Notes from my visit to the river survey service, for the design office.

Their field crews want an electrically driven, unmanned flying wing of about 2.5 m span that is pumped up on site. They map floods with a small camera and now and then carry heavy sensor pods. They need 20 a year.

**Load and flight**
- Payload is 25 kg, hung below on their 1/4-20 camera screws and looking down. Pods are up to 80 mm deep and must not touch the ground in a landing.
- With full load, near sea level: climb at 1 m/s, then 8 minutes of level flight after climbing to 100 m. Never faster than 25 m/s. Gusts to 2.5 g.
- With a 1 kg camera: 45 minutes at low height. On other days, up to 3,000 m above sea level.
- Firm strips. Touchdown with full load at up to 1.8 m/s sink.

**Handling**
- It travels deflated in an estate car: no rigid piece or fixed assembly longer than 900 mm. Empty, it weighs under 10 kg.
- Their pumps fill to 0.3 bar.
- Between flights it stands outside, tied by the nose, in wind up to 8 m/s and light rain.

**Power and safety**
- Their chargers are for 43.2 V lithium-ion packs. Propulsion is rated at 2.7 kW.
- The crew must be able to isolate the motor with their hands at least 700 mm from the propeller.
- If the motor's supply dies, the craft must still steer and glide.

**Our side**

Our shop makes welded-cloth inflatables, with a small bench for metalwork. Twenty a year won't carry moulding dies, and every seam is laid by hand, so seams that can only be reached from inside a closed hull are out.

## Design

## What the loads come to

I take 9 kg empty and 34 kg loaded, or 333 N. The 1.8 m/s touchdown holds 55 J. I size the landing gear for 2.13 m/s, which is 77 J, or 39 J for each main leg. At 2.5 g the wing lifts 830 N.

Pressure rises with height. Filled to 30 kPa at sea level, the hull stands at (101 + 30) x 269/288 - 70 = 52 kPa at 3,000 m. The relief valve opens at 55 kPa, so the air stays in for the descent.

## Air as the only spar

A rigid 2.5 m spar would need three pieces to stay under 900 mm, plus joints and a way through the air chamber. Air can do the work instead. At the centre the section is 190 mm thick and, less the equipment bay, about 0.15 m2, so 30 kPa stretches the skins with 4.5 kN. They lie some 80 mm from the middle plane on average, and fold at about 4.5 kN x 80 mm = 360 N m. Half the lift at 2.5 g, 415 N at roughly 0.5 m, asks 210 N m. At 483 mm from the middle the same sum gives about 115 N m against some 60. I leave the spar out.

Fifty-eight fore-and-aft webs, mostly 46 mm apart, set the section. Skins are 200 g/m2 nylon coated with polyurethane, webs 150 g/m2. Skin tension is pressure times radius: 2.9 N/mm on the ground and 0.055 x 98 = 5.4 N/mm at the relief setting, of 22. A web carries 0.055 x 46 = 2.5 N/mm, about 5 between its ports and some 8 at their rims, of 18.

Seams are welded by high frequency, since needle holes would leak. Each skin is made from 59 flat gores. Web tabs all fold outboard, so the upper skin can be welded on from the middle outward with the anvil in the open cell. The edge seam comes last, from outside.

## Four elevons and raised tips

The tips rise 35 degrees and give yaw stability without a fin. Each wing has two elevons. Full throw at 25 m/s asks about 1.4 N m at one hinge. The linkage turns that into 0.8 N m at the servo, of 1.5 rated. One surface of double width would ask about 1.6, more than the rating.

Each elevon is a small air mattress on a welded cloth hinge. Nylon battens under both seams leave only a 2 mm gap to bend. The horn above and the batten below grip the elevon's nose like a fork.

## The propeller above the back

On the seam plane, the thrust would pitch the craft less. But a 406 mm propeller would then clear the floor by 127 mm, and by 51 mm with the legs at full stroke. It turns 385 mm behind the main wheels, or about 320 once the legs have swung them aft, so it would strike at 9 degrees nose up. I put its axis 130 mm above the seam plane: 181 mm is left at full stroke, or 29 degrees, and the elevons' rear edges touch first, at about 20.

The price is trim. Thrust 65 N x 245 mm above the loaded centre of gravity gives 16 N m nose down. With the other moments it comes to about 26 N m in the climb, which takes 10 of the elevons' 30 degrees.

The outrunner gives 0.038 N m/A, so 60 A makes the 2.3 N m that the propeller takes at 9,500 rpm. That is the motor's full rating; 80 A gives 3 N m for short peaks. It sits on a bent 4 mm aluminium bracket on a ladder of welded 12 mm square tube. Crush sleeves let its bolts be tightened, and two bonded saddles carry it on the skin.

## A cradle that hangs the load from cloth

Payload, legs and belly meet in a T of 30 mm square aluminium tube: a beam with 2 mm walls and a keel with 1.5 mm. Three payload bosses face down, 175 mm over the floor. The payload's centre of gravity must hang under the rear pair.

Each main pad is 120 x 200 mm, so the air presses on it with 720 N at 30 kPa. At 3 g it carries 410 N. A ring of cloth, welded to the belly, laps over its rim.

Each main leg is 10 mm spring wire whose bar crosses to the far side of the beam, so 470 mm of it twists. At 100 N m the shear is 16 x 100,000 / (pi x 10^3) = 509 MPa. A bar that stopped at the middle would have 300 mm and need 800 MPa for the same twist. With bending, I estimate 1,190 MPa in the bends, of 1,400, and a stroke of 76 mm.

The nose wheel carries 333 x 65/630 = 34 N when loaded. With a friction of 0.6 and 45 mm of trail, steering asks 0.9 N m, of 1.5.

## Making twenty

Fitted nylon pieces are sintered from powder: their feet must follow the cells, and no die is needed. The equipment bay is an ABS tub and the cover clear polycarbonate, both vacuum formed over simple tools. Metal parts are sawn, turned, milled, bent or laser cut. Motor, servos, controller, packs, valves, wheels and ball links are bought.

## Two supplies, and leads that stay outside

The 24-cell, 10 Ah pack feeds only the motor. A 7.4 V pack feeds the servos, radio and autopilot. The arming plug and main switch stand under a push-on cap in the cover, some 800 mm ahead of the propeller.

No lead passes through the air chamber. Leads leave by a gate at the cover's rear and run over the skin, round the arch and along the hinges. The steering lead turns under the arch's edge to the belly. Plugs let the motor frame and equipment tray come off whole.

## Order of work

1. Bond the ribs and eight middle webs to the tub on the open bench, then weld all webs to the lower skin.
2. Fit the gear pads and patches while the cells are open, then close the upper skin and bond the strips over its edge.
3. Bond on seats, studs and saddles; bolt on the cradle, legs and wheels.
4. Hinge on the elevons and fit their servos; add the motor frame, leads, tray and cover.
5. Fit the propeller, then the arming plug and cap.

## Check against the brief

- **Span 2.5 m:** met, 2.54 m over the tips.
- **25 kg on 1/4-20 screws:** met on paper, with three bosses, if the pod's centre of gravity hangs under the rear pair; to be load tested. Touchdown pulls hardest: (2 x 730 + 333) x 25/34 = 1,320 N, or 32 MPa in each rear screw. We must ask whether their pods fit the bosses, 420 mm apart and 121 fore and aft.
- **80 mm pod:** met on paper with the craft level, 19 mm left at full stroke, less the tyres' squeeze, still to be measured. At 10 degrees nose up, a pod may reach only some 110 mm behind the wheels, so we need their pods' lengths.
- **2.5 g:** met on paper, 210 of 360 N m at the middle; to be load tested.
- **Climb 1 m/s:** met on paper, (65 - 46) x 22/333 = 1.25 m/s, with drag and thrust estimated.
- **8 minutes loaded:** the climb takes 80 s at 60 A, or 1.3 of 8 usable Ah; 6.7 Ah at 42 A gives 9 minutes. Met on paper.
- **25 m/s limit:** met in loaded level flight, at 22 m/s. Full power could pass it with any load, as even the loaded drag at 25 m/s is only some 47 N, so an airspeed tube stands 30 mm over the left wing, and from 23 m/s the autopilot limits throttle and dive by it. The air runs faster there than the craft, by my estimate a fifth with a camera and a third with full load. Uncorrected, the tube would show 22 x 1.33 = 29 m/s in the loaded climb, and the autopilot would cut the throttle. So the reading must first be calibrated for each load, against the satellite receiver's speed on runs with and against the wind, and the autopilot must correct it for the thin air at height; to be tested.
- **45 minutes with a camera:** about an hour by estimate: 13 N x 12 m/s, with half the power lost, takes 310 W of 346 Wh. With a fifth kept back, the control pack's 1.8 Ah allows an average of 1.9 A; to be tested, and if the draw is higher, that pack must grow.
- **3,000 m:** partly met. On a standard day the pressure stays under the relief setting, but a hull only 6 K warmer opens the valve and comes down softer. Flight at that height is to be tested. On such days fill to only 20 kPa: at height that gives (101 + 20) x 269/288 - 70 = 43 kPa, with room for 28 K, and the skins fold at 240 N m, where a camera flight asks some 60.
- **Touchdown 1.8 m/s:** met on paper when both main wheels land together; missed with one wheel first, which is good for only 1.5 m/s. The legs have no damper, so a steeper glide must be flared. One leg must take 55 J, not 39, and as the pod leaves no room for a longer stroke, its force grows by at least 41%. That needs thicker wire and a stronger cradle, where 85 MPa at the gussets' toes would become 120, of the 110 left beside a weld. What one leg's pull alone does to beam, keel and pads has to be worked out first.
- **900 mm:** met; the cradle with legs and wheels is about 740 mm long, and under 850 mm from corner to corner.
- **Under 10 kg:** met on paper at about 8.8 kg, though over my own budget of 7.7. The landing gear takes 2.35 kg. Thicker leg wire and a stronger cradle add about 0.7 kg, which makes 9.5 kg: still under, but on estimates, so the first craft must be weighed. There is no room for a second main pack.
- **0.3 bar, 43.2 V, 2.7 kW:** met, but the 7.4 V pack needs a charger of its own, which we deliver with the craft.
- **Isolation at 700 mm, gliding without motor power:** met by layout, with the arming plug 809 mm ahead of the propeller and a separate pack for the controls.
- **Mooring, light rain:** to be tested. At a lift coefficient of 1, 8 m/s lifts 74 N of the 86 N empty weight. The tub has no drain, and a hole would open the air chamber, so it must be sponged dry. The plugs outside aren't sealed and need sleeves.
- **20 a year, seams reached from outside:** the seams are met by the order of work, and no piece needs a moulding die. The welding hours aren't shown; they must be timed on the first craft.

The weakest seam is the edge: up to 0.055 x 95 = 5.2 N/mm at the relief setting, against some 8 in peel. That margin of 1.5 is too thin against a burst, where the skin has four, so along nose and arch a strip of skin cloth is folded over the edge and bonded on from outside, 7 mm wide on each skin. If the weld peels, its two lips open flat and the strip ties them in shear: at some 2 N/mm2 it holds 7 x 2 = 14 N/mm, or 2.7 times the pull. That strength is an estimate, which sample seams must bear out. At the hinges, where tape and battens leave no room for it, the cells rise only 26 mm from the seam and pull 0.055 x 26 = 1.4 N/mm. The edge needs a proof test above 0.55 bar, with the relief valve plugged and everyone well clear, and so does the tub's wall, which has this pressure outside it. The wall's buckling, with ABS that creeps and softens in the sun, has to be worked out first.

Not yet in the model that follows:

- Thicker leg wire and stronger cradle: both hold up release for full load.
- Sleeves over the plugs outside: needed before the craft stands in rain.

design.py (build123d, millimetres) builds the pieces and their assembly, and ends with product, the parts list, where each made piece names the folder of its shop programs. Its other words: bodies: what moves as one, the first standing still; joins: how the copies of a body hold; joints: a tree, each at 0 in the pose drawn; loops: pins that close a linkage; rolls: how it runs on the floor; cables: drawn only; order: each copy with the way it comes from, and how far; show: about six seconds of the product at work; along: threaded on before the wire is fixed; carries: the load of its use; yearly: how many are made in a year; spec: the ratings, loads, sizes and flows of such a product; drives: what moves each axis; tools: tool points with their payload; balances: it walks, flies, swims or balances. Part 1 of 4:

FILE: design.py
"""Inflatable flying wing of 2.5 m span: an air-filled cloth envelope, four elevons, a pusher motor and three wheels."""

import functools
import math
from collections import namedtuple

from build123d import *


# ---- Envelope. Its origin lies in the seam plane at the head of the arch; x runs to the right tip, y to the nose.
SEAM_Z = 330  # seam plane over the floor: room for the payload and the legs' stroke
CLOTH, WEB = 0.4, 0.3
GORE_LAP, GORE_TRIM = 6, 25  # a skin is seamed from flat gores, one to a cell, lapped on the webs' lines and trimmed at the edge
SEAM, EASE = 10, 1.5  # the welded flange all round, and how far the cloth's fold is eased where a cell rises from it
STRIP_LAP = 7  # a strip of cloth over the flange's edge laps so far on each skin: if the weld peels, it holds in shear
PITCH = 46  # width of a cell
DECK, DECK_REAR = 95, 410  # half the thickness of the body, and where its flat back ends
SMOOTH_CELLS = 4  # cells beside the middle one that stay smooth round the bay
HEEL, HEEL_HEIGHT = 34, 20  # the blunt trailing edge before the elevons
HINGE_X, HINGE_Y, HINGE_SWEEP, HINGE_GAP = 600, -297, 6, 2
# Ribs from the middle outward: leading edge, length of the nose, trailing edge in the arch, half thickness
BODY_RIBS = [(1105, 225, 20, DECK), (1104, 225, 19, DECK), (1096, 240, 17, DECK), (1066, 280, 11, DECK), (980, 290, 0, DECK),
             (858, 250, -15, 91), (738, 220, -34, 86), (664, 200, -54, 80), (606, 190, -88, 74), (548, 180, -175, 68)]
# Ribs that end at the hinge line: leading edge, length of the nose, half thickness
WING_RIBS = [(494, 175, 64), (450, 170, 60), (410, 165, 57), (372, 158, 54), (337, 152, 51), (304, 146, 48), (267, 138, 45),
             (226, 128, 42), (184, 116, 39), (147, 106, 36), (124, 100, 33), (114, 95, 31), (107, 95, 29), (100, 90, 26)]
KINK = PITCH * (len(BODY_RIBS) + len(WING_RIBS) - 0.5)
KINK_WEB, BAY_WEBS = len(BODY_RIBS) + len(WING_RIBS), 4  # the web in the kink and the first four differ above and below: each has a left and a right piece
# Ribs of the raised tip: leading edge, trailing edge, half thickness
TIP_RIBS = [(93, -222, 20), (89, -198, 19), (89, -178, 18), (93, -163, 17), (101, -156, 16), (110, -150, 0)]
TIP_RISE, TIP_PITCH, TIP_NOSE = 35, 37, 50
KINK_BULGE = 1  # the cell in the kink has hardly room to swell
FEATHER, FEATHER_POINT, FEATHER_SEAM = 13, 15, 6  # cells that end in a point, on tips and elevons
WEB_START, STEEP_START = 0.25, 0.4  # a web begins this far round the nose, and further where the leading edge is steeply swept
PORT = 1.0  # a web's air ports are this share of its half height
# A web's seam allowance is snipped into tabs, which are folded over and welded to the skins
TAB, TAB_ROOT, TAB_R, SNIP = 8, 3, 0.5, 3  # width, flat root, fold, and the snip between two
TAB_SAG, TAB_NIP = 1, 0.1  # how far a straight fold may leave the skin, and how far the weld sinks it in

# ---- Elevons, along the hinge line from (HINGE_X, HINGE_Y)
Elevon = namedtuple("Elevon", "start pitch lengths servo way foot plug")
INNER = Elevon(-168, 45, (150, 175, 185, 185, 185, 185, 175, 160), 6, 1, 10, -68)
OUTER = Elevon(194, 41, (165, 185, 195, 195, 195, 185, 178), 278, -1, 291, 228)
FEATHER_SWEEP, ELEVON_HALF, ELEVON_NOSE, ELEVON_TAIL = 24, 15, 30, 95
ELEVON_UP, ELEVON_DOWN = 30, 20  # more up than down: a tailless wing trims with its elevons raised
DROOP = {"left outer": 9, "left inner": -4, "right inner": 4, "right outer": -9}
TAPE, TAPE_LAP, TAPE_RADIUS, TAPE_INSET, HINGE_SEAM = 0.5, 9.5, 12, 10, 14
# Battens under both seams leave only the gap free to bend; the elevon's has a tongue under the horn
BATTEN_T, BATTEN_W, TONGUE_W, TONGUE_L = 1.5, 25, 70, 70
STEM_CELL, STEM_AFT, STEM_D, STEM_FLANGE = 5, 70, 6, 18  # each elevon's own valve, underneath; at 0.6 bar its small cells pull only 1.6 N/mm, and need no relief

# ---- Servo and linkage. Standard servo: case 40 x 20 x 38, holes on 48 x 10, 25-tooth spline of 6 mm
CASE_L, CASE_W, CASE_BELOW, CASE_ABOVE, CASE_OFFSET, LEAD_EXIT = 40, 20, 27, 9, 10, 22
EAR_L, EAR_T, EAR_HOLES = 55, 2.5, (48, 10)
SPLINE_D, SPLINE_FROM, SPLINE_TO = 6, 11, 15.5
ARM, ELEVON_ARM, ARM_L, ARM_T, ARM_Z = 30, 40, 60, 4, 12.5  # the holes that the steering rod and the elevons' rods take, and the arm itself
PLATE_W, PLATE_L, PLATE_Y, PLATE_Z, PLATE_TILT, POST = 62, 66, 58, 32, 10, 8
PLATE_DECK, PLATE_POCKETS = 2, ((-14, 24, 36), (14, 24, 54))  # under a plate: from its middle, width and length
HORN_Y, HORN_Z, FOOT_Y, FOOT_W, FOOT_L = -22, 48, -38, 70, 16
FOOT_T, FOOT_H = 4.5, 9  # its thickness over the cells' crowns, and over their valleys, where no edge may bear on a seam
TOE_W, TOE_H, TOE_SCREWS, TOE_SCREW_Y = 28, 9, 18, -5.5  # the horn reaches down the elevon's nose, and is screwed to its batten
PILOT_HOLE, SCREW_HOLE = 2.3, 3.2  # for 2.9 tapping screws
BALL_D, BALL_W, LINK_L, LINK_THREAD = 6.4, 7, 18, 10
ROD_L, ROD_CENTRES, ROD_THREAD = 66, 86, 12

# ---- Valves and studs on the upper skin: x, y, diameter of the seat, bore
Fitting = namedtuple("Fitting", "x y d bore")
MAIN_VALVE, RELIEF_VALVE, GAUGE_PORT = Fitting(12 * PITCH, 45, 70, 26), Fitting(0, 945, 36, 16), Fitting(-414, -25, 28, STEM_D)
DOUBLER_D = 96  # a ring of cloth under each main valve
VENT, VENTS = (4.5, 3), 6  # slots round the relief valve's cap
STUD_X, STUD_Y, STUD_TOP = 134, 1055, 78

# ---- Bay and cover
BAY_Y, BAY_A, BAY_B = 650, 183, 215  # middle and half axes of the cover
RIM_W, RIM_T, RIM_SCREWS = 18, 3, 8
TUB_T, TUB_FLANGE, WELL_DEPTH, WELL_TAPER, WELL_R = 2.5, 28, 80, 12, 8  # the tub, drawn from 4 mm sheet, has the wing's pressure outside it
TUB_RIB_H, TUB_RIB_T, RIB_FOOT, RIB_PLAY = 12, 1.5, (10, 1.2), 2  # a T-shaped rib between each of the eight middle webs and the tub, clear of its wall
COVER_T, DOME_T, COVER_FLANGE, COVER_RISE = 1.2, 1.0, 14, 42
GASKET_T, GASKET_GAP = 1.5, 1  # sponge under the cover's flange; the rim's inserts stand proud by the gap, and stop the squeeze at a third
GATE_W, GATE_L, GATE_H, GATE_SLOT, GATE_EAR = 36, 26, 12, (32, 10), (8, 9, 1.5)
GATE_LANE, FEED_LANE = 12.6, -2.8  # the elevons' leads pass the gate at each side, the motor's feed left of the middle
GATE_SEAL_T, GATE_SEAL_Y = 5, 8
HATCH_Y, HATCH_D, HATCH_WALL, HATCH_TOP, HATCH_FLANGE = 38, 50, 2, 51, (62, 1.5)  # the round fitting on the cover's crown, over arming plug and switch
CAP_GRIP, CAP_DEPTH, CAP_WALL, CAP_SQUEEZE, CAP_TAB = 7, 15, 1.5, 1.2, (14, 10)
RIM_Z = DECK + CLOTH
COVER_Z = RIM_Z + RIM_T + GASKET_GAP
FLOOR_Z = DECK - WELL_DEPTH
TRAY_A, TRAY_B, TRAY_T, TRAY_LIFT = 138, 170, 3, 10  # the tray and all on it
TRAY_Z = FLOOR_Z + TRAY_LIFT + TRAY_T
TRAY_FEET = [(-115, 45), (115, 45), (-69, -125), (69, -125), (0, 150), (0, 0)]
TRAY_WINDOWS = [(-48, -72, 30, 56), (36, -46, 34, 72), (0, 100, 56, 40), (0, 38, 34, 26), (36, -134, 30, 30)]  # x, y, width, length
PACK, PACK_Y, PACK_PAD = (176, 68, 76), 100, 2  # 24 cells of size 21700, upright in three rows; it lies across the front of the bay, to balance the motor
CONTROL_PACK, CONTROL_PACK_AT = (90, 32, 17), (-100, -20)  # servos, radio and autopilot have their own; it lies fore and aft
STRAP_W, STRAP_T, STRAP_X = 20, 1.5, (-50, 50)
XT90, XT30 = ((22, 20, 11), (18, 10, 7)), ((11, 10, 6), (8, 5, 3))  # each half of a pair, and the plug's nose
PACK_PLUG_Y, CONTROL_PLUG_AT = -40, (-92, 44)  # where the halves meet
STAND, STAND_T, STAND_Y, STAND_POST = (56, 46, 107), 3, 38, 7  # it lifts arming plug and switch to the hatch in the cover
SOCKET_Y, SOCKET_SCREWS, SOCKET_FLANGE, SOCKET_BODY = 49, 32, (40, 14, 2), (22, 11, 16)  # XT90 panel socket
SWITCH_Y, SWITCH_BEZEL, SWITCH_BODY = 28, (21, 15, 2), (19, 13, 12)
SENSOR_AT, SENSOR_D = (46, -100), 6
BOARD, BOARD_R, BOARD_HOLES, BOARD_AT, BOARD_LIFT = (50, 82, 1.6), 3, (41, 73), (-48, -72), 12
CHANNEL_X, SIGNAL_X, INLET_Y = 0, 17, 34  # the board's keyed servo, signal and supply sockets
# Each servo's socket and its y on the board. In this order they take pins 1 to 5 of J6.
CHANNELS = {"steering": ("J7", 22), "right outer": ("J5", 11), "right inner": ("J4", 0), "left inner": ("J3", -11), "left outer": ("J2", -22)}
REGULATOR, REGULATOR_AT = (30, 50, 14), (-49, 10)
FUSE, FUSE_AT = (12, 30, 12), (-73, 15)
AUTOPILOT, AUTOPILOT_AT = (44, 70, 15), (82, -50)
RECEIVER, RECEIVER_AT = (24, 42, 13), (50, 35)
GPS_D, GPS_H, GPS_AT = 40, 14, (86, 32)
SHUNT, SHUNT_AT = (26, 36, 12), (0, -122)

# ---- Motor frame: a ladder of welded square tube
FRAME_Z, TUBE, TUBE_WALL, RAIL_X = 88, 12, 1, 74
RAIL_FROM, RAIL_TO = -22, 212
SLEEVE_D, SLEEVE_WALL, SLEEVE_L = 6, 0.8, TUBE - TUBE_WALL  # keeps a screw from crushing the tube
MOTOR_RUNGS, CONTROLLER_RUNGS = (-14, 40), (94, 170)
FRAME_TOP = FRAME_Z + TUBE
SADDLE_BOLTS, SADDLE_FROM, SADDLE_TO, SADDLE_W, SADDLE_WEB, PATCH = (70, 132), 55, 195, 40, 4, 2.5
BRACKET_W, BRACKET_T, BRACKET_R, BRACKET_CORNERS = 50, 4, 4, (15, 4)
BRACKET_Y, BRACKET_BOLT, BRACKET_FRONT = -32, 17, 47
AXIS_HEIGHT = 30  # motor axis over the frame
MOTOR_D, MOTOR_BASE, MOTOR_L, MOTOR_PCD, MOTOR_BOSS = 50, 11, 65, 30, 12  # four M4 on a 30 mm circle
BELL_SEAMS, BELL_SEAM = (20, 48), 0.6  # where the bell's magnet ring meets its front ring and its end cap
ADAPTER_D, ADAPTER_T, ADAPTER_PCD, ADAPTER_SINK, PILOT_D, PILOT_L = 28, 8, 18, 4, 8, 2
ADAPTER_STUD, ADAPTER_THREAD = 23, 16  # M8 stud for an 8 mm propeller bore
PROP_D, PROP_PITCH, HUB_D, HUB_T = 406, 254, 26, 10  # 16 x 10 inch
SPINNER_D, SPINNER_L, SPINNER_BAND, SPINNER_TIP = 20, 28, 8, 6
SPINNER_THREAD, SPINNER_DRILLED, TOMMY_D, TOMMY_Z = 13.5, 19, 4, 16
CONTROLLER, CONTROLLER_X = (52, 60, 16), -38
CAN_D, CAN_L, CANS, BANK_Y = 12.5, 25, 4, 124  # the capacitors hang under the controller, between the rungs
PHASE_PLUG, PHASE_PLUG_Y = ((20, 17, 9), (16, 8, 5)), 40  # two plugs on the left rail let motor and frame come off
FEED_PLUG_AT = (-68, RAIL_TO)

# ---- Leads on the skin
POWER_D, PHASE_D, SERVO_D, SIGNAL_D = 6.4, 5, 3, 2  # 10 mm2, 6 mm2, three cores of 0.34 mm2, and thin cores for signals
CONTROL_D, AERIAL_LEAD_D = 2.6, 1.4  # 1.5 mm2, and a thin coaxial lead
PLUG, PLUG_Y = (22, 7, 5), 6
SETUP_PLUG, THROTTLE_PLUG, STEERING_PLUG = (-174, 160), (76, 236), (101, 140)
CLIP, CLIP_FOOT, CLIP_WALL, CLIP_RIBS = (16, 8.4, 5), 32, 0.7, (5, 6.5, 8)
FEED_CLIP, FEED_CLIPS = (14, 15, 8.6), ((-46, 295), (-46, 340))
BED = 0.1  # how far an adhesive foot is pressed into the cloth
AERIAL, AERIAL_FOOT, AERIAL_AT, AERIAL_TURN = (2.4, 36, 5, 12), (14, 20, 0.8), (504, -150), -10  # the receiver's whip and its root (diameter, length), away from the motor
AIRSPEED_TUBE, AIRSPEED_MAST, AIRSPEED_CASE, AIRSPEED_FOOT = (4, 110), (3, 14, 30), (10, 24, 8), (14, 36, 0.8)
AIRSPEED_AT = (-11 * PITCH, 280)  # on the flat top of a cell of the left wing, clear of cover and propeller

# ---- Landing gear, under the belly
# With 25 kg aboard (34 kg) a firm touchdown at 2.13 m/s brings 39 J to each main leg. Its bar, which crosses to the far side of the beam,
# twists by 32 degrees under 100 N m: 1010 MPa in the arm and 1190 in the bends, of the tempered wire's 1400. The wheel rises 76 mm under 730 N.
# One wheel first at 1.5 m/s asks the same.
# The cradle then has 70 MPa in the beam, 40 at the keel's root and 85 at the gussets' toes, of the 110 that are left beside a weld.
GEAR_TUBE, BEAM_WALL, KEEL_WALL, CRADLE_TOP = 30, 2, 1.5, -108
MAIN_Y, MAIN_X, MAIN_BEAM, TRACK, MAIN_TRAIL = 340, 253, 550, 690, 65
GUSSET, GUSSET_TOE = (45, 160), 5  # along the beam and along the keel; one lies level with each of their upper and lower walls, on both sides
KEEL_PORT, KEEL_PORTS = 18, range(195, 500, 28)  # lightening holes in the keel's sides, ahead of the gussets
NOSE_Y, NOSE_TRAIL, NOSE_CRANK, NOSE_SADDLE_Y, KEEL_END = 950, 45, 80, 875, 965  # the wide crank lets the nose leg's whole strut spring
CLAMP, CLAMP_R, CLAMP_BOLTS, CLAMP_EAR, CLAMP_RIDGE, KEEL_CLAMP_T = (42, 54, 16), 4, (30, 42), 5, 15, 3
CLAMP_LAND, CLAMP_RELIEF = 3, (12, 13.5, 3.5)  # the groove fits the bar only at the beam's end; inboard it leaves room to bow (width, depth, corner)
# A main pad lies over three webs and carries 410 N at 3 g, of the 720 N with which the air presses on it. That adds 0.7 N/mm to the webs' 1.4,
# and puts 0.7 N/mm on the weld of the patch round it.
MAIN_PAD, NOSE_PAD, PAD_R = (120, 200, 1.5), (140, 120, 2.5), 25  # the nose's has no ribs
PAD_RIBS, PAD_RIB_T = (-38, 0, 38), 3
PATCH_LAP, PATCH_GRIP, PATCH_PLAY = 20, 16, 0.3  # a patch laps so far on the skin, and so far over its pad
SADDLE_RIB, SADDLE_PIN, SADDLE_PLAY, GROOVE_PLAY = 12, (6, 5), 0.3, 0.1
BOSS_D, BOSS_L, BOSS_SPREAD, BOSS_REACH, BOSS_THREAD, BOSS_DRILLED = 12, 47, 420, 100, 12, 17  # three payload bosses, 175 over the floor; the rear pair hangs near the pads
QUARTER_D, QUARTER_DRILL, QUARTER_PITCH = 6.35, 5.1, 1.27  # 1/4-20, for a camera's screws
MAIN_WIRE, MAIN_BEND, NOSE_WIRE, NOSE_BEND = 10, 25, 8, 25
ANCHOR_X, ANCHOR_SLOT, ARM_X, BAR_SIDE = 170, 20, 300, 9.5  # the two bars lie side by side, the right leg's in front
ANCHOR_Y = {-1: -1.5, 1: 6}  # left and right leg: an anchor presses its slot aft, so the bars lie askew and leave a broad wall behind both
WHEEL_D, TYRE_W, WHEEL_HUB, WHEEL_W, WHEEL_SLEEVE = 100, 30, 44, 26, (13, 27)
COLLAR_WALL, COLLAR_W = 3.5, 6
BUSH_D, BUSH_FLANGE, BUSH_PLAY = 10, (16, 2), 0.1
STEER_TRAVEL, STEER_SKEW, STEER_EARS, STEER_HUB = 25, 28, -132, (16, 12)  # the link's skew to the keel, and the height of the servo's ears
STEM_FLAT, STEM_FLAT_L = 0.5, 4.5  # on the stem's side, where a landing bends it least; its ends keep the set screw from sliding
CRADLE_UNDER = CRADLE_TOP - GEAR_TUBE
STEER_TOP = CRADLE_UNDER - BUSH_FLANGE[1]
AXLE_Z, AXLE_END = WHEEL_D / 2 - SEAM_Z, WHEEL_SLEEVE[1] / 2 + COLLAR_W + 2
BAR_Z = CRADLE_UNDER - MAIN_WIRE / 2
PAYLOAD_Y = MAIN_Y - (GEAR_TUBE + BOSS_D) / 2  # the payload's centre of gravity hangs under the rear pair of bosses
NOSE_LEG = [(0, 0, CRADLE_TOP + COLLAR_W + 1), (0, 0, STEER_TOP - 2 * STEER_HUB[1]), (-NOSE_CRANK, -NOSE_TRAIL, AXLE_Z), (AXLE_END, -NOSE_TRAIL, AXLE_Z)]

UP = (Align.CENTER, Align.CENTER, Align.MIN)
DOWN = (Align.CENTER, Align.CENTER, Align.MAX)


def sin(degrees):
    return math.sin(math.radians(degrees))


def cos(degrees):
    return math.cos(math.radians(degrees))


def tan(degrees):
    return math.tan(math.radians(degrees))


def corners(w, h):
    return [(x * w / 2, y * h / 2) for x in (-1, 1) for y in (-1, 1)]


def ring_of(diameter, count=4):
    return [(diameter / 2 * cos(360 * (k + 0.5) / count), diameter / 2 * sin(360 * (k + 0.5) / count)) for k in range(count)]


# ================================================================ Quilted cloth
# A section at station s: round nose from le to crest, flat back to deck, falling tail to heel, blunt end at te.
Section = namedtuple("Section", "s le crest deck heel te h belly heel_h")


def profile(c, wall=0.0, lean=(1, 1)):
    """Control points (y, height) of a section's four curves; with wall, those of the cloth's outer face."""
    le, te = c.le + 0.6 * wall * lean[0], c.te - 0.6 * wall
    nose, tail = c.le - c.crest, c.deck - c.heel
    if c.heel_h:
        shoulder, run = c.heel_h + 0.4 * (c.belly - c.heel_h), c.heel - te
        fall = [(c.heel + 0.25 * tail, shoulder), (c.heel, c.heel_h)]
        end = [(c.heel - run / 2, c.heel_h - (shoulder - c.heel_h) * 2 * run / tail), (te + 0.15 * run, 0.6 * c.heel_h)]
    else:  # in the arch the tail comes right down to the seam
        heel = c.heel - 0.6 * wall * lean[1]
        fall = [(heel + 0.06 * tail, 0.62 * c.belly), (heel, 0)]
        end = [((2 * heel + te) / 3, 0), ((heel + 2 * te) / 3, 0)]
    curves = [[(le, 0), (le - 0.1 * nose, 0.6 * c.h), (le - 0.45 * nose, c.h), (c.crest, c.h)],
              [(c.crest, c.h), (c.deck, c.h)],
              [(c.deck, c.h), (c.deck - tail / 2, c.belly), *fall],
              [fall[1], *end, (te, 0)]]
    return [[(y, z + wall) for y, z in curve] for curve in curves]


def bezier(points, t):
    while len(points) > 1:
        points = [(a[0] + (b[0] - a[0]) * t, a[1] + (b[1] - a[1]) * t) for a, b in zip(points, points[1:])]
    return points[0]


def height(c, y, wall=0.0):
    """Height of a section at y."""
    for curve in profile(c, wall):
        if curve[-1][0] <= y <= curve[0][0]:
            low, high = 0, 1
            for _ in range(24):
                t = (low + high) / 2
                low, high = (t, high) if bezier(curve, t)[0] > y else (low, t)
            return bezier(curve, t)[1]
    return wall


def swell(a, b, bulge=None):
    """The crown section of the cell between ribs a and b. The air rounds a cell to a circle about the seam plane that passes through
    the edges of both webs, so it keeps its width at any pressure. The circle is drawn as a parabola"""
    c = Section(*((u + v) / 2 for u, v in zip(a, b)))
    bulge = bulge or math.sqrt((a.h ** 2 + b.h ** 2) / 2 + (b.s - a.s) ** 2 / 4) - c.h
    return c._replace(h=c.h + bulge, belly=c.belly + bulge, heel_h=c.heel_h and c.heel_h + 0.8 * bulge)


def eased(curves, folds):
    """The same run of curves with a short flat across each fold (the curve that follows it: how much it leans in plan)."""
    out = [curves[0]]
    for k, curve in enumerate(curves[1:], 1):
        if k in folds:
            corner = curve[0]
            legs = [(p - corner).normalized() for p in (out[-1][-2], curve[1])]
            a, b = (corner + leg * EASE * (1 + (folds[k] - 1) * leg.Y ** 2) for leg in legs)
            out[-1:] = [[*out[-1][:-1], a], [a, b]]
            curve = [b, *curve[1:]]
        out.append(curve)
    return out


def quilt(sections, frame, ends, walls, floor=None, cells=None):
    """Lofts each cell through rib, crown and rib, and sews the cells into one solid: the cloth between two walls or,
    with floor, the body under one wall. frame(s) gives a station's origin, its way forward and its way up."""
    def outline(k):
        c, before, after = sections[k], sections[max(k - 1, 0)], sections[min(k + 1, len(sections) - 1)]
        lean = [min(math.hypot(1, (v - u) / (after.s - before.s)), most) for u, v, most in ((before.le, after.le, 3), (before.heel, after.heel, 2))]
        origin, forward, up = frame(c.s)
        runs = []
        for wall in walls:
            curves = [[origin + forward * y + up * z for y, z in curve] for curve in profile(c, wall, lean)]
            front, rear = (origin + forward * y + up * wall for y in ends)
            if floor is None and c.h and not c.heel_h:  # the side of the arch is steep: there the wall lies beside the cell
                aside = Vector(0.45 * wall * (bool(before.heel_h) - bool(after.heel_h)), 0)
                curves[2][-1], curves[3], rear = curves[2][-1] + aside, [p + aside for p in curves[3]], rear + aside
            runs.append(eased([[front, curves[0][0]], *curves, [curves[-1][-1], rear]], {1: lean[0], 4: lean[1], 5: 1}))
        if floor is not None:
            runs.append([[Vector(p.X, p.Y, floor) for p in (front, rear)]])
        first, back = runs[0], [curve[::-1] for curve in runs[1][::-1]]
        loop = [*first, [first[-1][-1], back[0][0]], *back, [back[-1][-1], first[0][0]]]
        return Wire([Edge.make_bezier(*curve) for curve in loop])

    cells = cells or range(len(sections) // 2)
    wires = [outline(k) for k in range(2 * cells[0], 2 * cells[-1] + 3)]
    faces = [face for k in range(0, len(wires) - 1, 2) for face in Shell.make_loft(wires[k:k + 3]).faces()]
    return Solid(Shell([*faces, Face(wires[0]), Face(wires[-1])]))


def closed(sections):
    """Adds the flat seam beyond the first and the last cell."""
    a, b = sections[0], sections[-1]
    return [a._replace(s=a.s - 2 * SEAM), a._replace(s=a.s - SEAM), *sections, b._replace(s=b.s + SEAM), b._replace(s=b.s + 2 * SEAM)]


Tab = namedtuple("Tab", "origin along out length lead angle")
Web = namedtuple("Web", "plan tabs")


def traced(c, wall=0.0):
    """Points along a section, from nose to tail."""
    return [Vector(bezier(curve, k / 50)) for curve in profile(c, wall) for k in range(51)]


def within_cell(rib, crown, far, squeeze=0):
    """The section that lies a tab's width from a rib, in the cell toward the far rib; squeeze: how far the rib leans into that cell."""
    u = TAB / (abs(far.s - rib.s) - 2 * squeeze)
    return [a * (1 - u) * (1 - 2 * u) + c * 4 * u * (1 - u) + b * u * (2 * u - 1) for a, c, b in zip(*map(traced, (rib, crown, far)))]


def chords(points):
    """The fewest of the points whose straights keep within TAB_SAG of them all."""
    a, b = points[0], points[-1]
    sag, k = max((abs((p - a).cross((b - a).normalized()).Z), k) for k, p in enumerate(points))
    return [a, b] if sag <= TAB_SAG else chords(points[:k + 1]) + chords(points[k:])[1:]


def tab(a, b, side, own, aside):
    """The tab on the straight from a to b. Its fold meets the skin's section own, and it leans so as to lie on the sections aside."""
    along = (b - a).normalized()
    out, length = Vector(along.Y, -along.X) * side, (b - a).length - SNIP
    origin = a + along * SNIP / 2
    room = lambda points: min((p - a).dot(out) for p in points if -1 < (p - a).dot(along) < length + SNIP + 1)
    angle = round(90 - math.degrees(math.atan((min(map(room, aside)) - room(own)) / TAB)))
    return Tab(origin, along, out, length, round(room(own) + TAB_NIP * (2 if angle > 100 else 1), 1), angle)  # a fold past square sinks deeper


def web_layout(c, aside, lean=0, notch=(), start=WEB_START):
    """A web's flat body and its tabs: X along the chord, Y up. Air passes its ports and its blunt ends.
    aside: the sections on which its upper (1) and lower (-1) tabs may lie; lean: the angle by which it stands askew to the skins."""
    count = len(traced(c)) // 4
    edge = traced(c, -TAB_ROOT)[round(start * count):round((3.6 if c.heel_h else 2.85) * count)]
    turned_to = lambda points, side, shift=0: [Vector(p.X, side * p.Y / cos(lean) + shift) for p in points]
    upper = [edge]
    if notch:
        front, rear = (Vector(y, c.h - TAB_ROOT) for y in (notch[0][0], notch[-1][0]))
        upper = [[*(p for p in edge if p.X > front.X), front], [rear, *(p for p in edge if p.X < rear.X)]]
    runs = [(side, turned_to(chords(points), side)) for side, points in (*((1, points) for points in upper), (-1, edge))]
    tabs = [tab(a, b, side, turned_to(traced(c), side), [turned_to(points, side, TAB * tan(lean)) for points in aside[side]])
            for side, points in runs for a, b in zip(points, points[1:]) if (b - a).length > 3 * SNIP]
    with BuildSketch() as plan:
        Polygon(*runs[0][1], *map(Vector, notch), *(runs[1][1] if notch else ()), *runs[-1][1][::-1], align=None)
        front, rear = edge[0].X, edge[-1].X
        ports = max(round((front - rear) / (2.2 * c.h + 12)), 2)
        for k in range(ports):
            y = round(rear + (front - rear) * (k + 0.5) / ports)
            d = round(PORT * height(c, y))
            under_well = len(notch) > 2 and notch[-1][0] - d / 2 < y < notch[0][0] + d / 2
            with Locations((y, (FLOOR_Z - TUB_RIB_H - c.h) / 2 if under_well else 0)):
                Circle(d / (4 if under_well else 2), mode=Mode.SUBTRACT)
    return Web(plan.sketch, tabs)


def tab_corner(t):
    """How far out from the web's body the outer faces of body and tab would meet."""
    return t.lead - WEB / 2 / tan(t.angle)


def folded_tab(t):
    across = Plane(t.origin, x_dir=t.out, z_dir=t.out.cross(Vector(0, 0, 1)))
    with BuildPart() as part:
        with BuildSketch(across):
            with BuildLine():
                corner, way = Vector(tab_corner(t), -WEB / 2), Vector(cos(t.angle), sin(t.angle))
                tip, inward = corner + way * TAB, Vector(-way.Y, way.X) * WEB
                outer = FilletPolyline((-WEB, -WEB / 2), corner, tip, radius=TAB_R + WEB)
                inner = FilletPolyline((-WEB, WEB / 2), corner + Vector(-WEB * tan(t.angle / 2), WEB), tip + inward, radius=TAB_R)
                Line(outer @ 0, inner @ 0)
                Line(outer @ 1, inner @ 1)
            make_face()
        extrude(amount=t.length, dir=t.along)
    return part.part


def web(layout):
    tabs = [folded_tab(t) for t in layout.tabs]
    with BuildPart() as part:
        extrude(layout.plan, WEB / 2, both=True, dir=(0, 0, 1))
        add(tabs)
    return part.part


# ================================================================ Envelope
def hinge_y(x):
    return HINGE_Y + (abs(x) - HINGE_X) * tan(HINGE_SWEEP)


@functools.cache
def ribs():
    """The right wing's ribs, from the middle to the tip."""
    out = []
    for le, nose, te, h in BODY_RIBS:
        out.append(Section(PITCH * (len(out) + 0.5), le, le - nose, min(DECK_REAR, le - nose - 40), te, hinge_y(PITCH * len(BODY_RIBS)) + SEAM, h, h, 0))
    for le, nose, h in WING_RIBS:
        s = PITCH * (len(out) + 0.5)
        te = hinge_y(s) + SEAM + HINGE_GAP / 2
        out.append(Section(s, le, le - nose, le - nose - 40, te + HEEL, te, h, h, min(HEEL_HEIGHT, 0.62 * h)))
    for k, (le, te, h) in enumerate(TIP_RIBS, 1):
        out.append(Section(KINK + k * TIP_PITCH, le, le - TIP_NOSE, le - 2 * TIP_NOSE, te + HEEL, te, h, h, 0.7 * h))
    return out


@functools.cache
def wing_sections():
    """Ribs and crowns in turn, from the left tip to the right."""
    row = [ribs()[0]._replace(s=-PITCH / 2), *ribs()]
    half = []
    for k, (a, b) in enumerate(zip(row, row[1:])):
        before, after = row[max(k - 1, 0)], row[min(k + 2, len(row) - 1)]
        c = swell(a, b, KINK_BULGE if a.s == KINK else None)
        c = c._replace(le=c.le + (a.le + b.le - before.le - after.le) / 16)
        if k <= SMOOTH_CELLS:
            c = c._replace(h=DECK)
        if k < len(BODY_RIBS):
            c = c._replace(heel=c.heel + (a.heel + b.heel - before.heel - after.heel) / 16)
        if k == len(BODY_RIBS):  # the side of the arch
            c = c._replace(heel=b.heel + SEAM, heel_h=0.7 * b.heel_h)
        if b.s > KINK:
            c = c._replace(te=c.te - FEATHER)
        half += [c, b]
    return closed([c._replace(s=-c.s) for c in half[:0:-1]] + half)


def wing_frame(s, side=1):
    """Stations stand upright as far as the kink, halve its angle there, and lean with the tip beyond."""
    hand, out = math.copysign(1, s), max(abs(s) - KINK, 0)
    origin = Vector(s - hand * out * (1 - cos(TIP_RISE)), 0, out * sin(TIP_RISE))
    up = Vector(-hand * sin(TIP_RISE), 0, cos(TIP_RISE)) if out else Vector(-hand * tan(TIP_RISE / 2) * (abs(s) == KINK), 0, 1)
    return origin, Vector(0, 1, 0), up * side


def wing_quilt(side, walls, floor=None, cells=None):
    ends = (ribs()[0].le + 4 * SEAM, ribs()[0].te - 4 * SEAM)
    return quilt(wing_sections(), functools.partial(wing_frame, side=side), ends, walls, floor, cells)


def cells_about(x, width):
    row = wing_sections()
    return [k for k in range(len(row) // 2) if row[2 * k + 2].s > x - width / 2 - 5 and row[2 * k].s < x + width / 2 + 5]


def wing_body(x, width, side=1, wall=CLOTH):
    """The inflated cells about x, to shape the foot of what is bonded to them."""
    return wing_quilt(side, [wall], -side * SEAM, cells_about(x, width))


def skin_z(x, y):
    """Height of the upper skin's outer face, inside the kinks."""
    row = wing_sections()
    k = max(k for k in range(0, len(row), 2) if row[k].s <= x)
    u = (x - row[k].s) / PITCH
    a, c, b = (height(section, y, CLOTH) for section in row[k:k + 3])
    return a * (1 - u) * (1 - 2 * u) + c * 4 * u * (1 - u) + b * u * (2 * u - 1)


def beside(points, distance):
    """The same run of points, a distance to its left."""
    points = [Vector(p) for p in points]
    ways = [(points[min(k + 1, len(points) - 1)] - points[max(k - 1, 0)]).normalized() for k in range(len(points))]
    return [p + Vector(-way.Y, way.X) * distance for p, way in zip(points, ways)]


@functools.cache
def seam_edges():
    """The cut edge along the nose, from left to right, and along the arch, from right to left."""
    fold, end, last = [c for c in wing_sections() if abs(c.s) <= KINK], ribs()[-len(TIP_RIBS) - 1], ribs()[len(BODY_RIBS) - 1]
    lead = beside([(c.s, c.le) for c in fold], SEAM)
    lead[0], lead[-1] = Vector(-KINK, end.le + SEAM), Vector(KINK, end.le + SEAM)
    arch = beside([(c.s, c.heel) for c in fold[::-1] if abs(c.s) <= last.s], SEAM)
    arch[0], arch[-1] = Vector(last.s - SEAM, last.heel - SEAM), Vector(SEAM - last.s, last.heel - SEAM)
    return lead, arch


@functools.cache
def wing_plan():
    """The cut edge of both skins, seen from above."""
    main, tip = ribs()[:-len(TIP_RIBS)], ribs()[-len(TIP_RIBS):]
    across = lambda s: wing_frame(s)[0].X
    lead, arch = seam_edges()
    side, edge = arch[0].X, across(tip[-1].s + FEATHER_SEAM)
    rim = [lead[-1], *((across(c.s), c.le + FEATHER_SEAM) for c in tip[:-1]), (edge, tip[-1].le + 2 * SEAM), (edge, tip[-1].te - FEATHER_SEAM)]
    for a, b in zip(tip[::-1], [*tip[-2::-1], main[-1]]):
        rim += [(across((a.s + b.s) / 2), (a.te + b.te) / 2 - FEATHER - FEATHER_POINT), (across(b.s), b.te - FEATHER_SEAM)]
    rim[-1] = (KINK, hinge_y(KINK) + HINGE_GAP / 2)
    rim += [(side - SEAM, hinge_y(side - SEAM) + HINGE_GAP / 2), (side, hinge_y(side) + 4 * SEAM), arch[0]]
    with BuildSketch() as plan:
        with BuildLine():
            Spline(*lead)
            Spline(*arch)
            mirror(Polyline(*rim), Plane.YZ)
        make_face()
    return plan.sketch


@functools.cache
def upper_plan():
    with BuildSketch() as plan:
        add(wing_plan())
        with Locations((0, BAY_Y)):
            Ellipse(BAY_A - RIM_W + 1, BAY_B - RIM_W + 1, mode=Mode.SUBTRACT)
        for valve in (MAIN_VALVE, MAIN_VALVE._replace(x=-MAIN_VALVE.x), RELIEF_VALVE, GAUGE_PORT):
            with Locations((valve.x, valve.y)):
                Circle(valve.bore / 2 + 0.5, mode=Mode.SUBTRACT)
    return plan.sketch


def trimmed(sheet, plan):
    with BuildPart() as part:
        add(sheet)
        extrude(plan, 2 * DECK, both=True, mode=Mode.INTERSECT, clean=False)
    return part.part


def make_upper_skin():
    return trimmed(wing_quilt(1, [0, CLOTH]), upper_plan())


def make_lower_skin():
    return trimmed(wing_quilt(-1, [0, CLOTH]), wing_plan())


def make_edge_strip(edge):
    """Skin cloth, folded over the seam's flange and bonded to it above and below."""
    outer, inner = beside(edge, CLOTH), beside(edge, -STRIP_LAP)
    with BuildPart() as part:
        with BuildSketch():
            with BuildLine():
                Spline(*outer)
                Spline(*inner)
                Line(outer[0], inner[0])
                Line(outer[-1], inner[-1])
            make_face()
        extrude(amount=2 * CLOTH, both=True)
        extrude(wing_plan(), CLOTH, both=True, mode=Mode.SUBTRACT)
    return part.part


def well(grow=0.0):
    """Half axes of the bay's well at its mouth and at its floor."""
    a, b = BAY_A - TUB_FLANGE + grow, BAY_B - TUB_FLANGE + grow
    return (a, b), (a - WELL_TAPER, b - WELL_TAPER)


def bay_notch(s):
    """The cut in a web that lets the tub in, from front to rear; the outermost meets only its flange."""
    half = lambda a, b: round(b * math.sqrt(1 - ((s - WEB) / a) ** 2))
    under = TUB_T + RIB_FOOT[1] + 0.5
    steps = [(half(BAY_A + TAB, BAY_B + 3), DECK - under)]
    if s < well()[1][0]:
        mouth, floor = (half(a, b) for a, b in well(TUB_T + RIB_PLAY))
        steps += [(mouth, DECK - under), (floor, FLOOR_Z - under)]
    return [(BAY_Y + way * y, z) for way in (1, -1) for y, z in steps[::way]]


@functools.cache
def wing_web(number):
    """Its tabs fold outboard, into the cell that is still open when the upper skin is welded to them."""
    c, row = ribs()[number - 1], wing_sections()
    k, lean = row.index(c), TIP_RISE / 2 * (c.s == KINK)
    aside = {side: [within_cell(c, row[k + 1], row[k + 2], side * c.h * tan(lean))] for side in (1, -1)}
    return web_layout(c, aside, lean, bay_notch(c.s) if number <= BAY_WEBS else (), STEEP_START if c.le - row[k + 2].le > 1.5 * PITCH else WEB_START)


def make_web(number, hand=1):
    with BuildPart() as part:
        add(web(wing_web(number)))
        if hand < 0:
            mirror(about=Plane.XY, mode=Mode.REPLACE)
    return part.part


def web_place(number, hand=1):
    origin, forward, up = wing_frame(hand * ribs()[number - 1].s)
    return WING * Plane(origin, x_dir=forward, z_dir=forward.cross(up)).location


def web_places(number):
    """A web that is alike above and below is turned over for the left wing."""
    return [web_place(number, -1) * FLIP, web_place(number)]


def doubler_plan():
    with BuildSketch() as plan:
        with Locations((MAIN_VALVE.x, MAIN_VALVE.y)):
            Circle(DOUBLER_D / 2)
            Circle(MAIN_VALVE.bore / 2 + 0.5, mode=Mode.SUBTRACT)
    return plan.sketch


def make_doubler(hand=1):
    return handed(trimmed(wing_quilt(1, [CLOTH, 2 * CLOTH], cells=cells_about(MAIN_VALVE.x, DOUBLER_D)), doubler_plan()), hand)


def make_valve_seat(valve, hand=1):
    """Its foot follows the cells, and its flat top takes the valve's flange."""
    with BuildPart() as part:
        with BuildSketch(Plane.XZ):
            r, bore = valve.d / 2, valve.bore / 2 + 0.1
            Polygon((bore, -r), (r, -r), (r, -2), (r - min(valve.d / 8, 8), 0), (bore + 0.5, 0), (bore, -0.5), align=None)
        revolve(axis=Axis.Z)
        plies = 2 if valve is MAIN_VALVE else 1
        add(Pos(-valve.x, -valve.y, -seat_top(valve)) * wing_body(valve.x, valve.d, wall=plies * CLOTH), mode=Mode.SUBTRACT)
        if hand < 0:
            mirror(about=Plane.YZ, mode=Mode.REPLACE)
    return part.part


def seat_top(valve):
    return math.ceil(max(skin_z(valve.x + x, valve.y + y) for x, y in ring_of(valve.d, 16)) + 3)


def seat_place(valve, hand=1):
    return WING * Pos(hand * valve.x, valve.y, seat_top(valve))


def make_nose_stud(hand=1):
    """A mooring line is hitched under its head."""
    with BuildPart() as part:
        with BuildSketch(Plane.XZ):
            with BuildLine():
                FilletPolyline((0, 0), (9, 0), (9, -8), (6, -11), (6, -16), (14, -26), (14, -65), (0, -65), radius=2)
                Line((0, -65), (0, 0))
            make_face()
        revolve(axis=Axis.Z)
        add(Pos(-STUD_X, -STUD_Y, -STUD_TOP) * wing_body(STUD_X, 28), mode=Mode.SUBTRACT)
        if hand < 0:
            mirror(about=Plane.YZ, mode=Mode.REPLACE)
    return part.part


# ================================================================ Elevons: X along the hinge, Y forward
def elevon_rib(s, length, h):
    le = -s * tan(FEATHER_SWEEP) - (HINGE_GAP / 2 + HINGE_SEAM) / cos(FEATHER_SWEEP)
    te = -s * tan(FEATHER_SWEEP) - length
    return Section(s, le, le - ELEVON_NOSE, te + ELEVON_TAIL - HEEL, te + HEEL, te, h, h, 0.8 * h)


def elevon_ribs(e):
    return [elevon_rib(FEATHER_SEAM + k * e.pitch, length, ELEVON_HALF * (0 < k < len(e.lengths) - 1)) for k, length in enumerate(e.lengths)]


def elevon_frame(e, s, side=1):
    across = Vector(cos(FEATHER_SWEEP), sin(FEATHER_SWEEP))
    return Vector(e.start, 0) + across * s, Vector(-across.Y, across.X), Vector(0, 0, side)


def elevon_point(e, s, y):
    origin, forward, _ = elevon_frame(e, s)
    return origin + forward * y


def elevon_sections(e):
    row = elevon_ribs(e)
    sections = [row[0]]
    for a, b in zip(row, row[1:]):
        crown = swell(a, b)
        sections += [crown._replace(te=crown.te - FEATHER), b]
    return sections


def elevon_quilt(e, side, walls, floor=None):
    row = elevon_sections(e)
    return quilt(closed(row), functools.partial(elevon_frame, e, side=side), (2 * SEAM, row[-1].te - 8 * SEAM), walls, floor)


def elevon_crown(e):
    return max(c.h for c in elevon_sections(e))


def stem_point(e):
    s = FEATHER_SEAM + (STEM_CELL - 0.5) * e.pitch
    return elevon_point(e, s, -s * tan(FEATHER_SWEEP) - STEM_AFT)


def elevon_plan(e, side):
    row = elevon_ribs(e)
    width, front = row[-1].s + FEATHER_SEAM, HINGE_GAP / 2 / cos(FEATHER_SWEEP)
    edge = [(width, row[-1].te - FEATHER_SEAM), (width, -width * tan(FEATHER_SWEEP) - front), (0, -front), (0, row[0].te - FEATHER_SEAM)]
    for a, b in zip(row, row[1:]):
        edge += [((a.s + b.s) / 2, (a.te + b.te) / 2 - FEATHER - FEATHER_POINT), (b.s, b.te - FEATHER_SEAM)]
    with BuildSketch() as plan:
        Polygon(*(elevon_point(e, s, y) for s, y in edge[:-1]), align=None)
        with Locations(*horn_screws(e)):
            Circle(SCREW_HOLE / 2, mode=Mode.SUBTRACT)
        if side < 0:
            with Locations(stem_point(e)):
                Circle(STEM_D / 2 + 0.5, mode=Mode.SUBTRACT)
    return plan.sketch


def handed(shape, hand):
    with BuildPart() as part:
        add(shape)
        if hand < 0:
            mirror(about=Plane.YZ, mode=Mode.REPLACE)
    return part.part


def make_elevon_skin(e, side, hand=1):
    return handed(trimmed(elevon_quilt(e, side, [0, CLOTH]), elevon_plan(e, side)), hand)


@functools.cache
def elevon_web(length):
    """Its tabs suit every place where a web of this length stands. They fold inboard, to the open side: an elevon is closed from its outer edge inward."""
    aside = [[p + Vector(row[2 * k].s * tan(FEATHER_SWEEP), 0) for p in within_cell(row[2 * k], row[2 * k - 1], row[2 * k - 2])]
             for e in (INNER, OUTER) for row in [elevon_sections(e)] for k, own in enumerate(e.lengths[1:-1], 1) if own == length]
    return web_layout(elevon_rib(0, length, ELEVON_HALF), {1: aside, -1: aside})


def make_elevon_web(length):
    return web(elevon_web(length))


def tape_span(e):
    """Where the hinge tape begins and ends along the hinge."""
    return e.start + TAPE_INSET, round(e.start + (elevon_ribs(e)[-1].s + FEATHER_SEAM) / cos(FEATHER_SWEEP)) - TAPE_INSET


def tape_holes(e, hand):
    return [(hand * (x - sum(tape_span(e)) / 2), y) for x, y in horn_screws(e)]


def make_hinge_tape(e, droop, hand=1):
    """Welded across the two seams; its origin is on the hinge, in the middle of its length."""
    lap, (start, end) = TAPE_LAP, tape_span(e)
    under = TAPE_RADIUS if droop > 0 else TAPE_RADIUS + TAPE
    with BuildPart() as part:
        with BuildSketch(Plane.YZ):
            with BuildLine():
                rear = Vector(-lap * cos(droop), -lap * sin(droop))
                lift = Vector(-TAPE * sin(droop), TAPE * cos(droop))
                FilletPolyline((lap, 0), (0, 0), rear, radius=under)
                FilletPolyline((lap, TAPE), (-TAPE * tan(droop / 2), TAPE), rear + lift, radius=under + math.copysign(TAPE, droop))
                Line((lap, 0), (lap, TAPE))
                Line(rear, rear + lift)
            make_face()
        extrude(amount=(end - start) / 2, both=True)
        with Locations(Rot(droop, 0, 0)), Locations(*tape_holes(e, hand)):
            Hole(SCREW_HOLE / 2)
    return part.part


def make_wing_batten(e, hand=1):
    """Bonded over its whole face, under the wing's seam and down its blunt trailing edge, so that the hinge cannot fold or sag."""
    start, end = tape_span(e)
    cells = cells_about(HINGE_X + (start + end) / 2, end - start + TAPE_INSET)
    with BuildSketch() as plan:
        with Locations(((start + end) / 2, (HINGE_GAP / 2 + BATTEN_W) / 2)):
            RectangleRounded(end - start, BATTEN_W - HINGE_GAP / 2, 4)
    return handed(trimmed(hinge_place(1).inverse() * WING * wing_quilt(-1, [CLOTH, CLOTH + BATTEN_T], cells=cells), plan.sketch), hand)


def make_elevon_batten(e, hand=1):
    """With the horn it makes a stiff fork round the elevon's nose. The air bears 4 N m on its tongue and 2 N m on the horn's foot;
    full throw at 25 m/s asks 1.4 N m, and 0.8 of the servo."""
    (start, end), slant = tape_span(e), BATTEN_W * tan(FEATHER_SWEEP)
    with BuildSketch() as plan:
        Polygon((start, -HINGE_GAP / 2), (start + slant, -BATTEN_W), (end, -BATTEN_W), (end, -HINGE_GAP / 2), align=None)
        with Locations((arm_x(e), -(TONGUE_L + HINGE_SEAM / 2) / 2)):
            RectangleRounded(TONGUE_W, TONGUE_L - HINGE_SEAM / 2, 12)
        with Locations(*horn_screws(e)):
            Circle(SCREW_HOLE / 2, mode=Mode.SUBTRACT)
    return handed(trimmed(elevon_quilt(e, -1, [CLOTH, CLOTH + BATTEN_T]), plan.sketch), hand)


def arm_x(e):
    """Where the middle of the servo's arm, and of the horn, lies along the hinge."""
    return e.servo + e.way * (ARM_Z + ARM_T / 2)


def horn_screws(e):
    return [(arm_x(e) + way * TOE_SCREWS / 2, TOE_SCREW_Y) for way in (-1, 1)]


def make_horn(e, hand=1):
    top = math.ceil(elevon_crown(e) + FOOT_T)
    with BuildPart() as part:
        with BuildSketch(Plane.XY.offset(top - FOOT_H)):
            with Locations((e.foot, FOOT_Y)):
                SlotOverall(FOOT_W, FOOT_L)
        extrude(amount=FOOT_H)
        chamfer(part.edges().group_by(Axis.Z)[-1], 1)
        with BuildSketch(Plane.YZ.offset(arm_x(e))):
            front, sole = -HINGE_GAP, CLOTH + TAPE
            Polygon((front, sole), (front, TOE_H), (-HINGE_SEAM, top - 2), (FOOT_Y, top - 2), (FOOT_Y, sole), align=None)
        extrude(amount=TOE_W / 2, both=True)
        with Locations(*horn_screws(e)):
            Cylinder(PILOT_HOLE / 2, TOE_H - 1, align=UP, mode=Mode.SUBTRACT)
        with BuildSketch(Plane.YZ.offset(arm_x(e))):
            with Locations((HORN_Y, HORN_Z)):
                Circle(5)
            with Locations((FOOT_Y, top - 2)):
                Rectangle(FOOT_L - 2, 2)
            with Locations((-HINGE_SEAM / 2 - HINGE_GAP, TOE_H)):
                Circle(1)
            make_hull()
            with Locations((HORN_Y, HORN_Z)):
                Circle(1.6, mode=Mode.SUBTRACT)
        extrude(amount=ARM_T / 2, both=True)
        for share, size in ((0, (3 * ARM_T, FOOT_L - 4)), (0.7, (ARM_T - 0.5, FOOT_L / 2))):  # a gusset against knocks from the side
            with BuildSketch(Plane((arm_x(e), FOOT_Y + share * (HORN_Y - FOOT_Y), top - 2 + share * (HORN_Z - top + 2)))):
                Rectangle(*size)
        loft()
        add(elevon_quilt(e, 1, [CLOTH], -SEAM), mode=Mode.SUBTRACT)
    return handed(part.part, hand)


PLATE = Pos(0, PLATE_Y, PLATE_Z) * Rot(PLATE_TILT, 0, 0)  # the top of a servo's plate, seen from the hinge


def make_servo_mount(e, hand=1):
    """A plate that spreads the servo's push over two cells, with two posts for its ears."""
    with BuildPart() as part:
        top = Plane(PLATE * Pos(e.servo - e.way * (PLATE_W / 2 - CASE_ABOVE), 0, 0))
        with BuildSketch(top):
            RectangleRounded(PLATE_W, PLATE_L, 4)
        extrude(amount=-PLATE_Z + SEAM)
        with BuildSketch(top.offset(-PLATE_DECK)):
            for x, *size in PLATE_POCKETS:
                with Locations((-e.way * x, 0)):
                    RectangleRounded(*size, 4)
        extrude(amount=-PLATE_Z, mode=Mode.SUBTRACT)
        for y in (-1, 1):
            with Locations(PLATE * Pos(e.servo - e.way * (POST + 1), y * (CASE_L + POST + 0.6) / 2, 0) * Pos(e.way * 3, 0, 0)):
                Box(POST + 4, POST, CASE_W, align=UP)
        with Locations(*(servo_frame(e) * Pos(x, y - CASE_OFFSET, 0) for y, x in corners(*EAR_HOLES))):
            Cylinder(PILOT_HOLE / 2, POST + 4, align=DOWN, mode=Mode.SUBTRACT)
        add(hinge_place(1).inverse() * WING * wing_body(HINGE_X + e.servo - e.way * PLATE_W / 3, 1.5 * PLATE_W), mode=Mode.SUBTRACT)
    return handed(part.part, hand)


def servo_frame(e, hand=1):
    """On the shaft, where the ears bear on the posts; Z along the shaft."""
    return PLATE * Pos(hand * e.servo, CASE_OFFSET, CASE_W / 2) * Rot(0, 90 * hand * e.way, 0)


# ================================================================ Bay
def tub_plug(grow, plate):
    """The well, hanging from a plate as wide as the flange; with grow, the tub's outside."""
    mouth, floor = well(grow)
    with BuildPart() as part:
        for (a, b), z in (([v - grow * WELL_TAPER / WELL_DEPTH for v in floor], -WELL_DEPTH - grow), (mouth, 0)):
            with BuildSketch(Plane.XY.offset(z)):
                Ellipse(a, b)
        loft()
        fillet(part.edges().group_by(Axis.Z)[0], WELL_R + grow)
        if plate:
            with BuildSketch():
                Ellipse(BAY_A + 0.5, BAY_B + 0.5)
            extrude(amount=plate)
            fillet(part.edges().filter_by_position(Axis.Z, -0.1, 0.1).sort_by(SortBy.LENGTH)[0], TUB_T)
    return part.part


def make_bay_tub():
    """An unpressurised well. Its flange lies inside the upper skin, so that the air presses the joint shut, and the webs hold it down by its ribs."""
    with BuildPart() as part:
        with BuildSketch():
            Ellipse(BAY_A, BAY_B)
        extrude(amount=-TUB_T)
        add(tub_plug(TUB_T, 0))
        add(tub_plug(0, TUB_T), mode=Mode.SUBTRACT)
        with Locations(SENSOR_AT):
            Hole(SENSOR_D / 2 + 0.25)
    return part.part

def make_tub_rib(number):
    """It follows the tub from flange to flange, as long as the web's notch. Its origin is in the web's plane, so that the web's 1.6 N/mm pull
    on the middle of the feet: 0.16 MPa in their bond, 0.15 in the web's lap on the stem, and 5 MPa in the stem itself."""
    s, (width, thick), way = ribs()[number - 1].s, RIB_FOOT, 1 if number == BAY_WEBS else -1
    reach, *wall = [y - BAY_Y for y, _ in bay_notch(s) if y > BAY_Y]
    reach = min(reach, round(BAY_B * math.sqrt(1 - (s / BAY_A) ** 2)) + TAB)
    edge = [(reach, 0), (reach, -TUB_RIB_H)]
    if wall:
        edge += [(wall[0] + TUB_RIB_H - TUB_T, -TUB_RIB_H), (wall[1] + TUB_RIB_H / 2, -WELL_DEPTH - TUB_RIB_H)]
    with BuildPart() as part:
        with BuildSketch(Plane.YZ.offset(way * WEB / 2)):
            Polygon(*((-y, z) for y, z in edge), *edge[::-1], align=None)
        extrude(amount=way * TUB_RIB_T)
        Box(width, 2 * reach, thick, align=DOWN)
        if wall:
            with Locations((0, 0, -WELL_DEPTH)):
                Box(width, 2 * (wall[1] - WELL_R), thick, align=DOWN)
        add(Pos(-s, 0, TUB_T + RIB_PLAY) * tub_plug(TUB_T + RIB_PLAY, 0), mode=Mode.SUBTRACT)
    return part.part


def tub_rib_places(number):
    return [BAY * Rot(0, 0, turn) * Pos(ribs()[number - 1].s, 0, DECK - TUB_T) for turn in (180, 0)]


def cover_screws():
    inset = COVER_FLANGE / 2
    return [(round(x * (BAY_A - inset)), round(y * (BAY_B - inset))) for x, y in ring_of(2, RIM_SCREWS)]


def make_bay_rim():
    with BuildPart() as part:
        with BuildSketch():
            Ellipse(BAY_A, BAY_B)
            Ellipse(BAY_A - RIM_W, BAY_B - RIM_W, mode=Mode.SUBTRACT)
            with Locations(*cover_screws()):
                Circle(2, mode=Mode.SUBTRACT)  # for M3 heat-set inserts
        extrude(amount=RIM_T)
    return part.part


def make_cover_gasket():
    """Closed-cell EPDM sponge, stuck on the rim; its ends butt against the gate."""
    with BuildPart() as part:
        with BuildSketch():
            Ellipse(BAY_A, BAY_B)
            Ellipse(BAY_A - COVER_FLANGE, BAY_B - COVER_FLANGE, mode=Mode.SUBTRACT)
            with Locations(*cover_screws()):
                Circle(2.25, mode=Mode.SUBTRACT)
            with Locations((0, -BAY_B)):
                Rectangle(GATE_W, 2 * GATE_L, mode=Mode.SUBTRACT)
        extrude(amount=GASKET_T)
    return part.part


def dome(wall):
    """The cover's bubble: a cap on an oval, lofted through level sections."""
    a, b, sections = BAY_A - COVER_FLANGE - COVER_T, BAY_B - COVER_FLANGE - COVER_T, []
    for angle in (70, 60, 50, 40, 30, 20, 10, 2):
        share, rise = sin(angle) / sin(70), (cos(angle) - cos(70)) / (1 - cos(70))
        with BuildSketch(Plane.XY.offset(COVER_RISE * rise + wall)) as section:
            Ellipse((a + 0.4 * wall) * share, (b + 0.4 * wall) * share)
        sections.append(section.sketch)
    return loft(sections, mode=Mode.PRIVATE)


def cover_plan():
    with BuildSketch() as plan:
        Ellipse(BAY_A, BAY_B)
        with Locations((0, -BAY_B)):
            RectangleRounded(GATE_W + 2, 2 * (GATE_L + 2), 2, mode=Mode.SUBTRACT)
        with Locations((0, HATCH_Y)):
            Circle(HATCH_D / 2 + 0.5, mode=Mode.SUBTRACT)
    return plan.sketch


def make_cover():
    with BuildPart() as part:
        with BuildSketch():
            Ellipse(BAY_A + 1, BAY_B + 1)
        extrude(amount=COVER_T)
        add(dome(DOME_T))
        add(dome(0), mode=Mode.SUBTRACT)
        extrude(cover_plan(), 2 * COVER_RISE, mode=Mode.INTERSECT)
        with Locations(*cover_screws()):
            Hole(1.8)
    return part.part


def make_hatch():
    """A collar that stands up through the cover, so that water runs round it; its flange is bonded and sealed under the dome."""
    inside = lambda wall: Pos(0, -HATCH_Y, 0) * dome(wall)
    with BuildPart() as part:
        Cylinder(HATCH_FLANGE[0] / 2, HATCH_TOP, align=UP)
        add(inside(0), mode=Mode.INTERSECT)
        Cylinder(HATCH_D / 2, HATCH_TOP, align=UP)
        chamfer(part.edges().group_by(Axis.Z)[-1], 0.8)
        Hole(HATCH_D / 2 - HATCH_WALL)
        add(inside(-HATCH_FLANGE[1]), mode=Mode.SUBTRACT)
    return part.part


def make_cable_gate():
    """A bridge, open below and aft. It is bonded to the cover by its ears and sealed to it all round with polyurethane:
    it lifts off with the cover, and leads are laid in with their plugs on."""
    with BuildPart() as part:
        with BuildSketch(Plane.XZ) as arch:
            Rectangle(GATE_W, GATE_H, align=(Align.CENTER, Align.MIN))
            fillet(arch.vertices().group_by(Axis.Y)[-1], 4)
            RectangleRounded(GATE_SLOT[0], 2 * GATE_SLOT[1], 2, mode=Mode.SUBTRACT)
        extrude(amount=GATE_L / 2, both=True)
        with Locations(*((way * (GATE_W + GATE_EAR[0] - 1) / 2, (GATE_EAR[1] - GATE_L) / 2 + 1, GASKET_GAP + COVER_T) for way in (-1, 1))):
            Box(*GATE_EAR, align=UP)
    return part.part


def make_gate_seal():
    """Filter foam that shuts the gate over the leads: it keeps spray out, and lets the bay breathe for the barometer."""
    with BuildPart() as part:
        with BuildSketch() as comb:
            Rectangle(*GATE_SLOT, align=(Align.CENTER, Align.MIN))
            fillet(comb.vertices().group_by(Axis.Y)[-1], 2)
            for x, width, high in ((0, GATE_SLOT[0], SERVO_D), (FEED_LANE, 2 * POWER_D + 0.6, POWER_D), (GATE_LANE, SERVO_D, SERVO_D + AERIAL_LEAD_D + 0.5),
                                   (-GATE_LANE, SERVO_D, SERVO_D + SIGNAL_D + 0.5)):
                with Locations((x, 0)):
                    Rectangle(width, 2 * high + 1, mode=Mode.SUBTRACT)
        extrude(amount=GATE_SEAL_T)
    return part.part


def stand_posts():
    return [(x, STAND_Y + y) for x, y in corners(STAND[0] - STAND_POST, STAND[1] - STAND_POST)]


def socket_screws():
    return [(way * SOCKET_SCREWS / 2, SOCKET_Y) for way in (-1, 1)]


def make_switch_stand():
    """It stands on the tray, 800 mm ahead of the propeller, and is reached from beside the nose."""
    with BuildPart() as part:
        with BuildSketch(Plane((0, STAND_Y, STAND[2]))):
            RectangleRounded(*STAND[:2], 2)
        extrude(amount=-STAND_T)
        with BuildSketch():
            with Locations(*stand_posts()):
                RectangleRounded(STAND_POST, STAND_POST, 2)
        extrude(amount=STAND[2])
        with Locations(*stand_posts()):
            Cylinder(PILOT_HOLE / 2, 8, align=UP, mode=Mode.SUBTRACT)
        with Locations(*((x, y, STAND[2]) for x, y in socket_screws())):
            Cylinder(3.5, 9, align=DOWN)
            Hole(PILOT_HOLE / 2, 9)
        for y, size in ((SOCKET_Y, SOCKET_BODY), (SWITCH_Y, SWITCH_BODY)):
            with Locations((0, y, STAND[2])):
                Box(size[0] + 0.3, size[1] + 0.3, STAND_T, align=DOWN, mode=Mode.SUBTRACT)
    return part.part


def board_holes():
    return [(BOARD_AT[0] + x, BOARD_AT[1] + y) for x, y in corners(*BOARD_HOLES)]
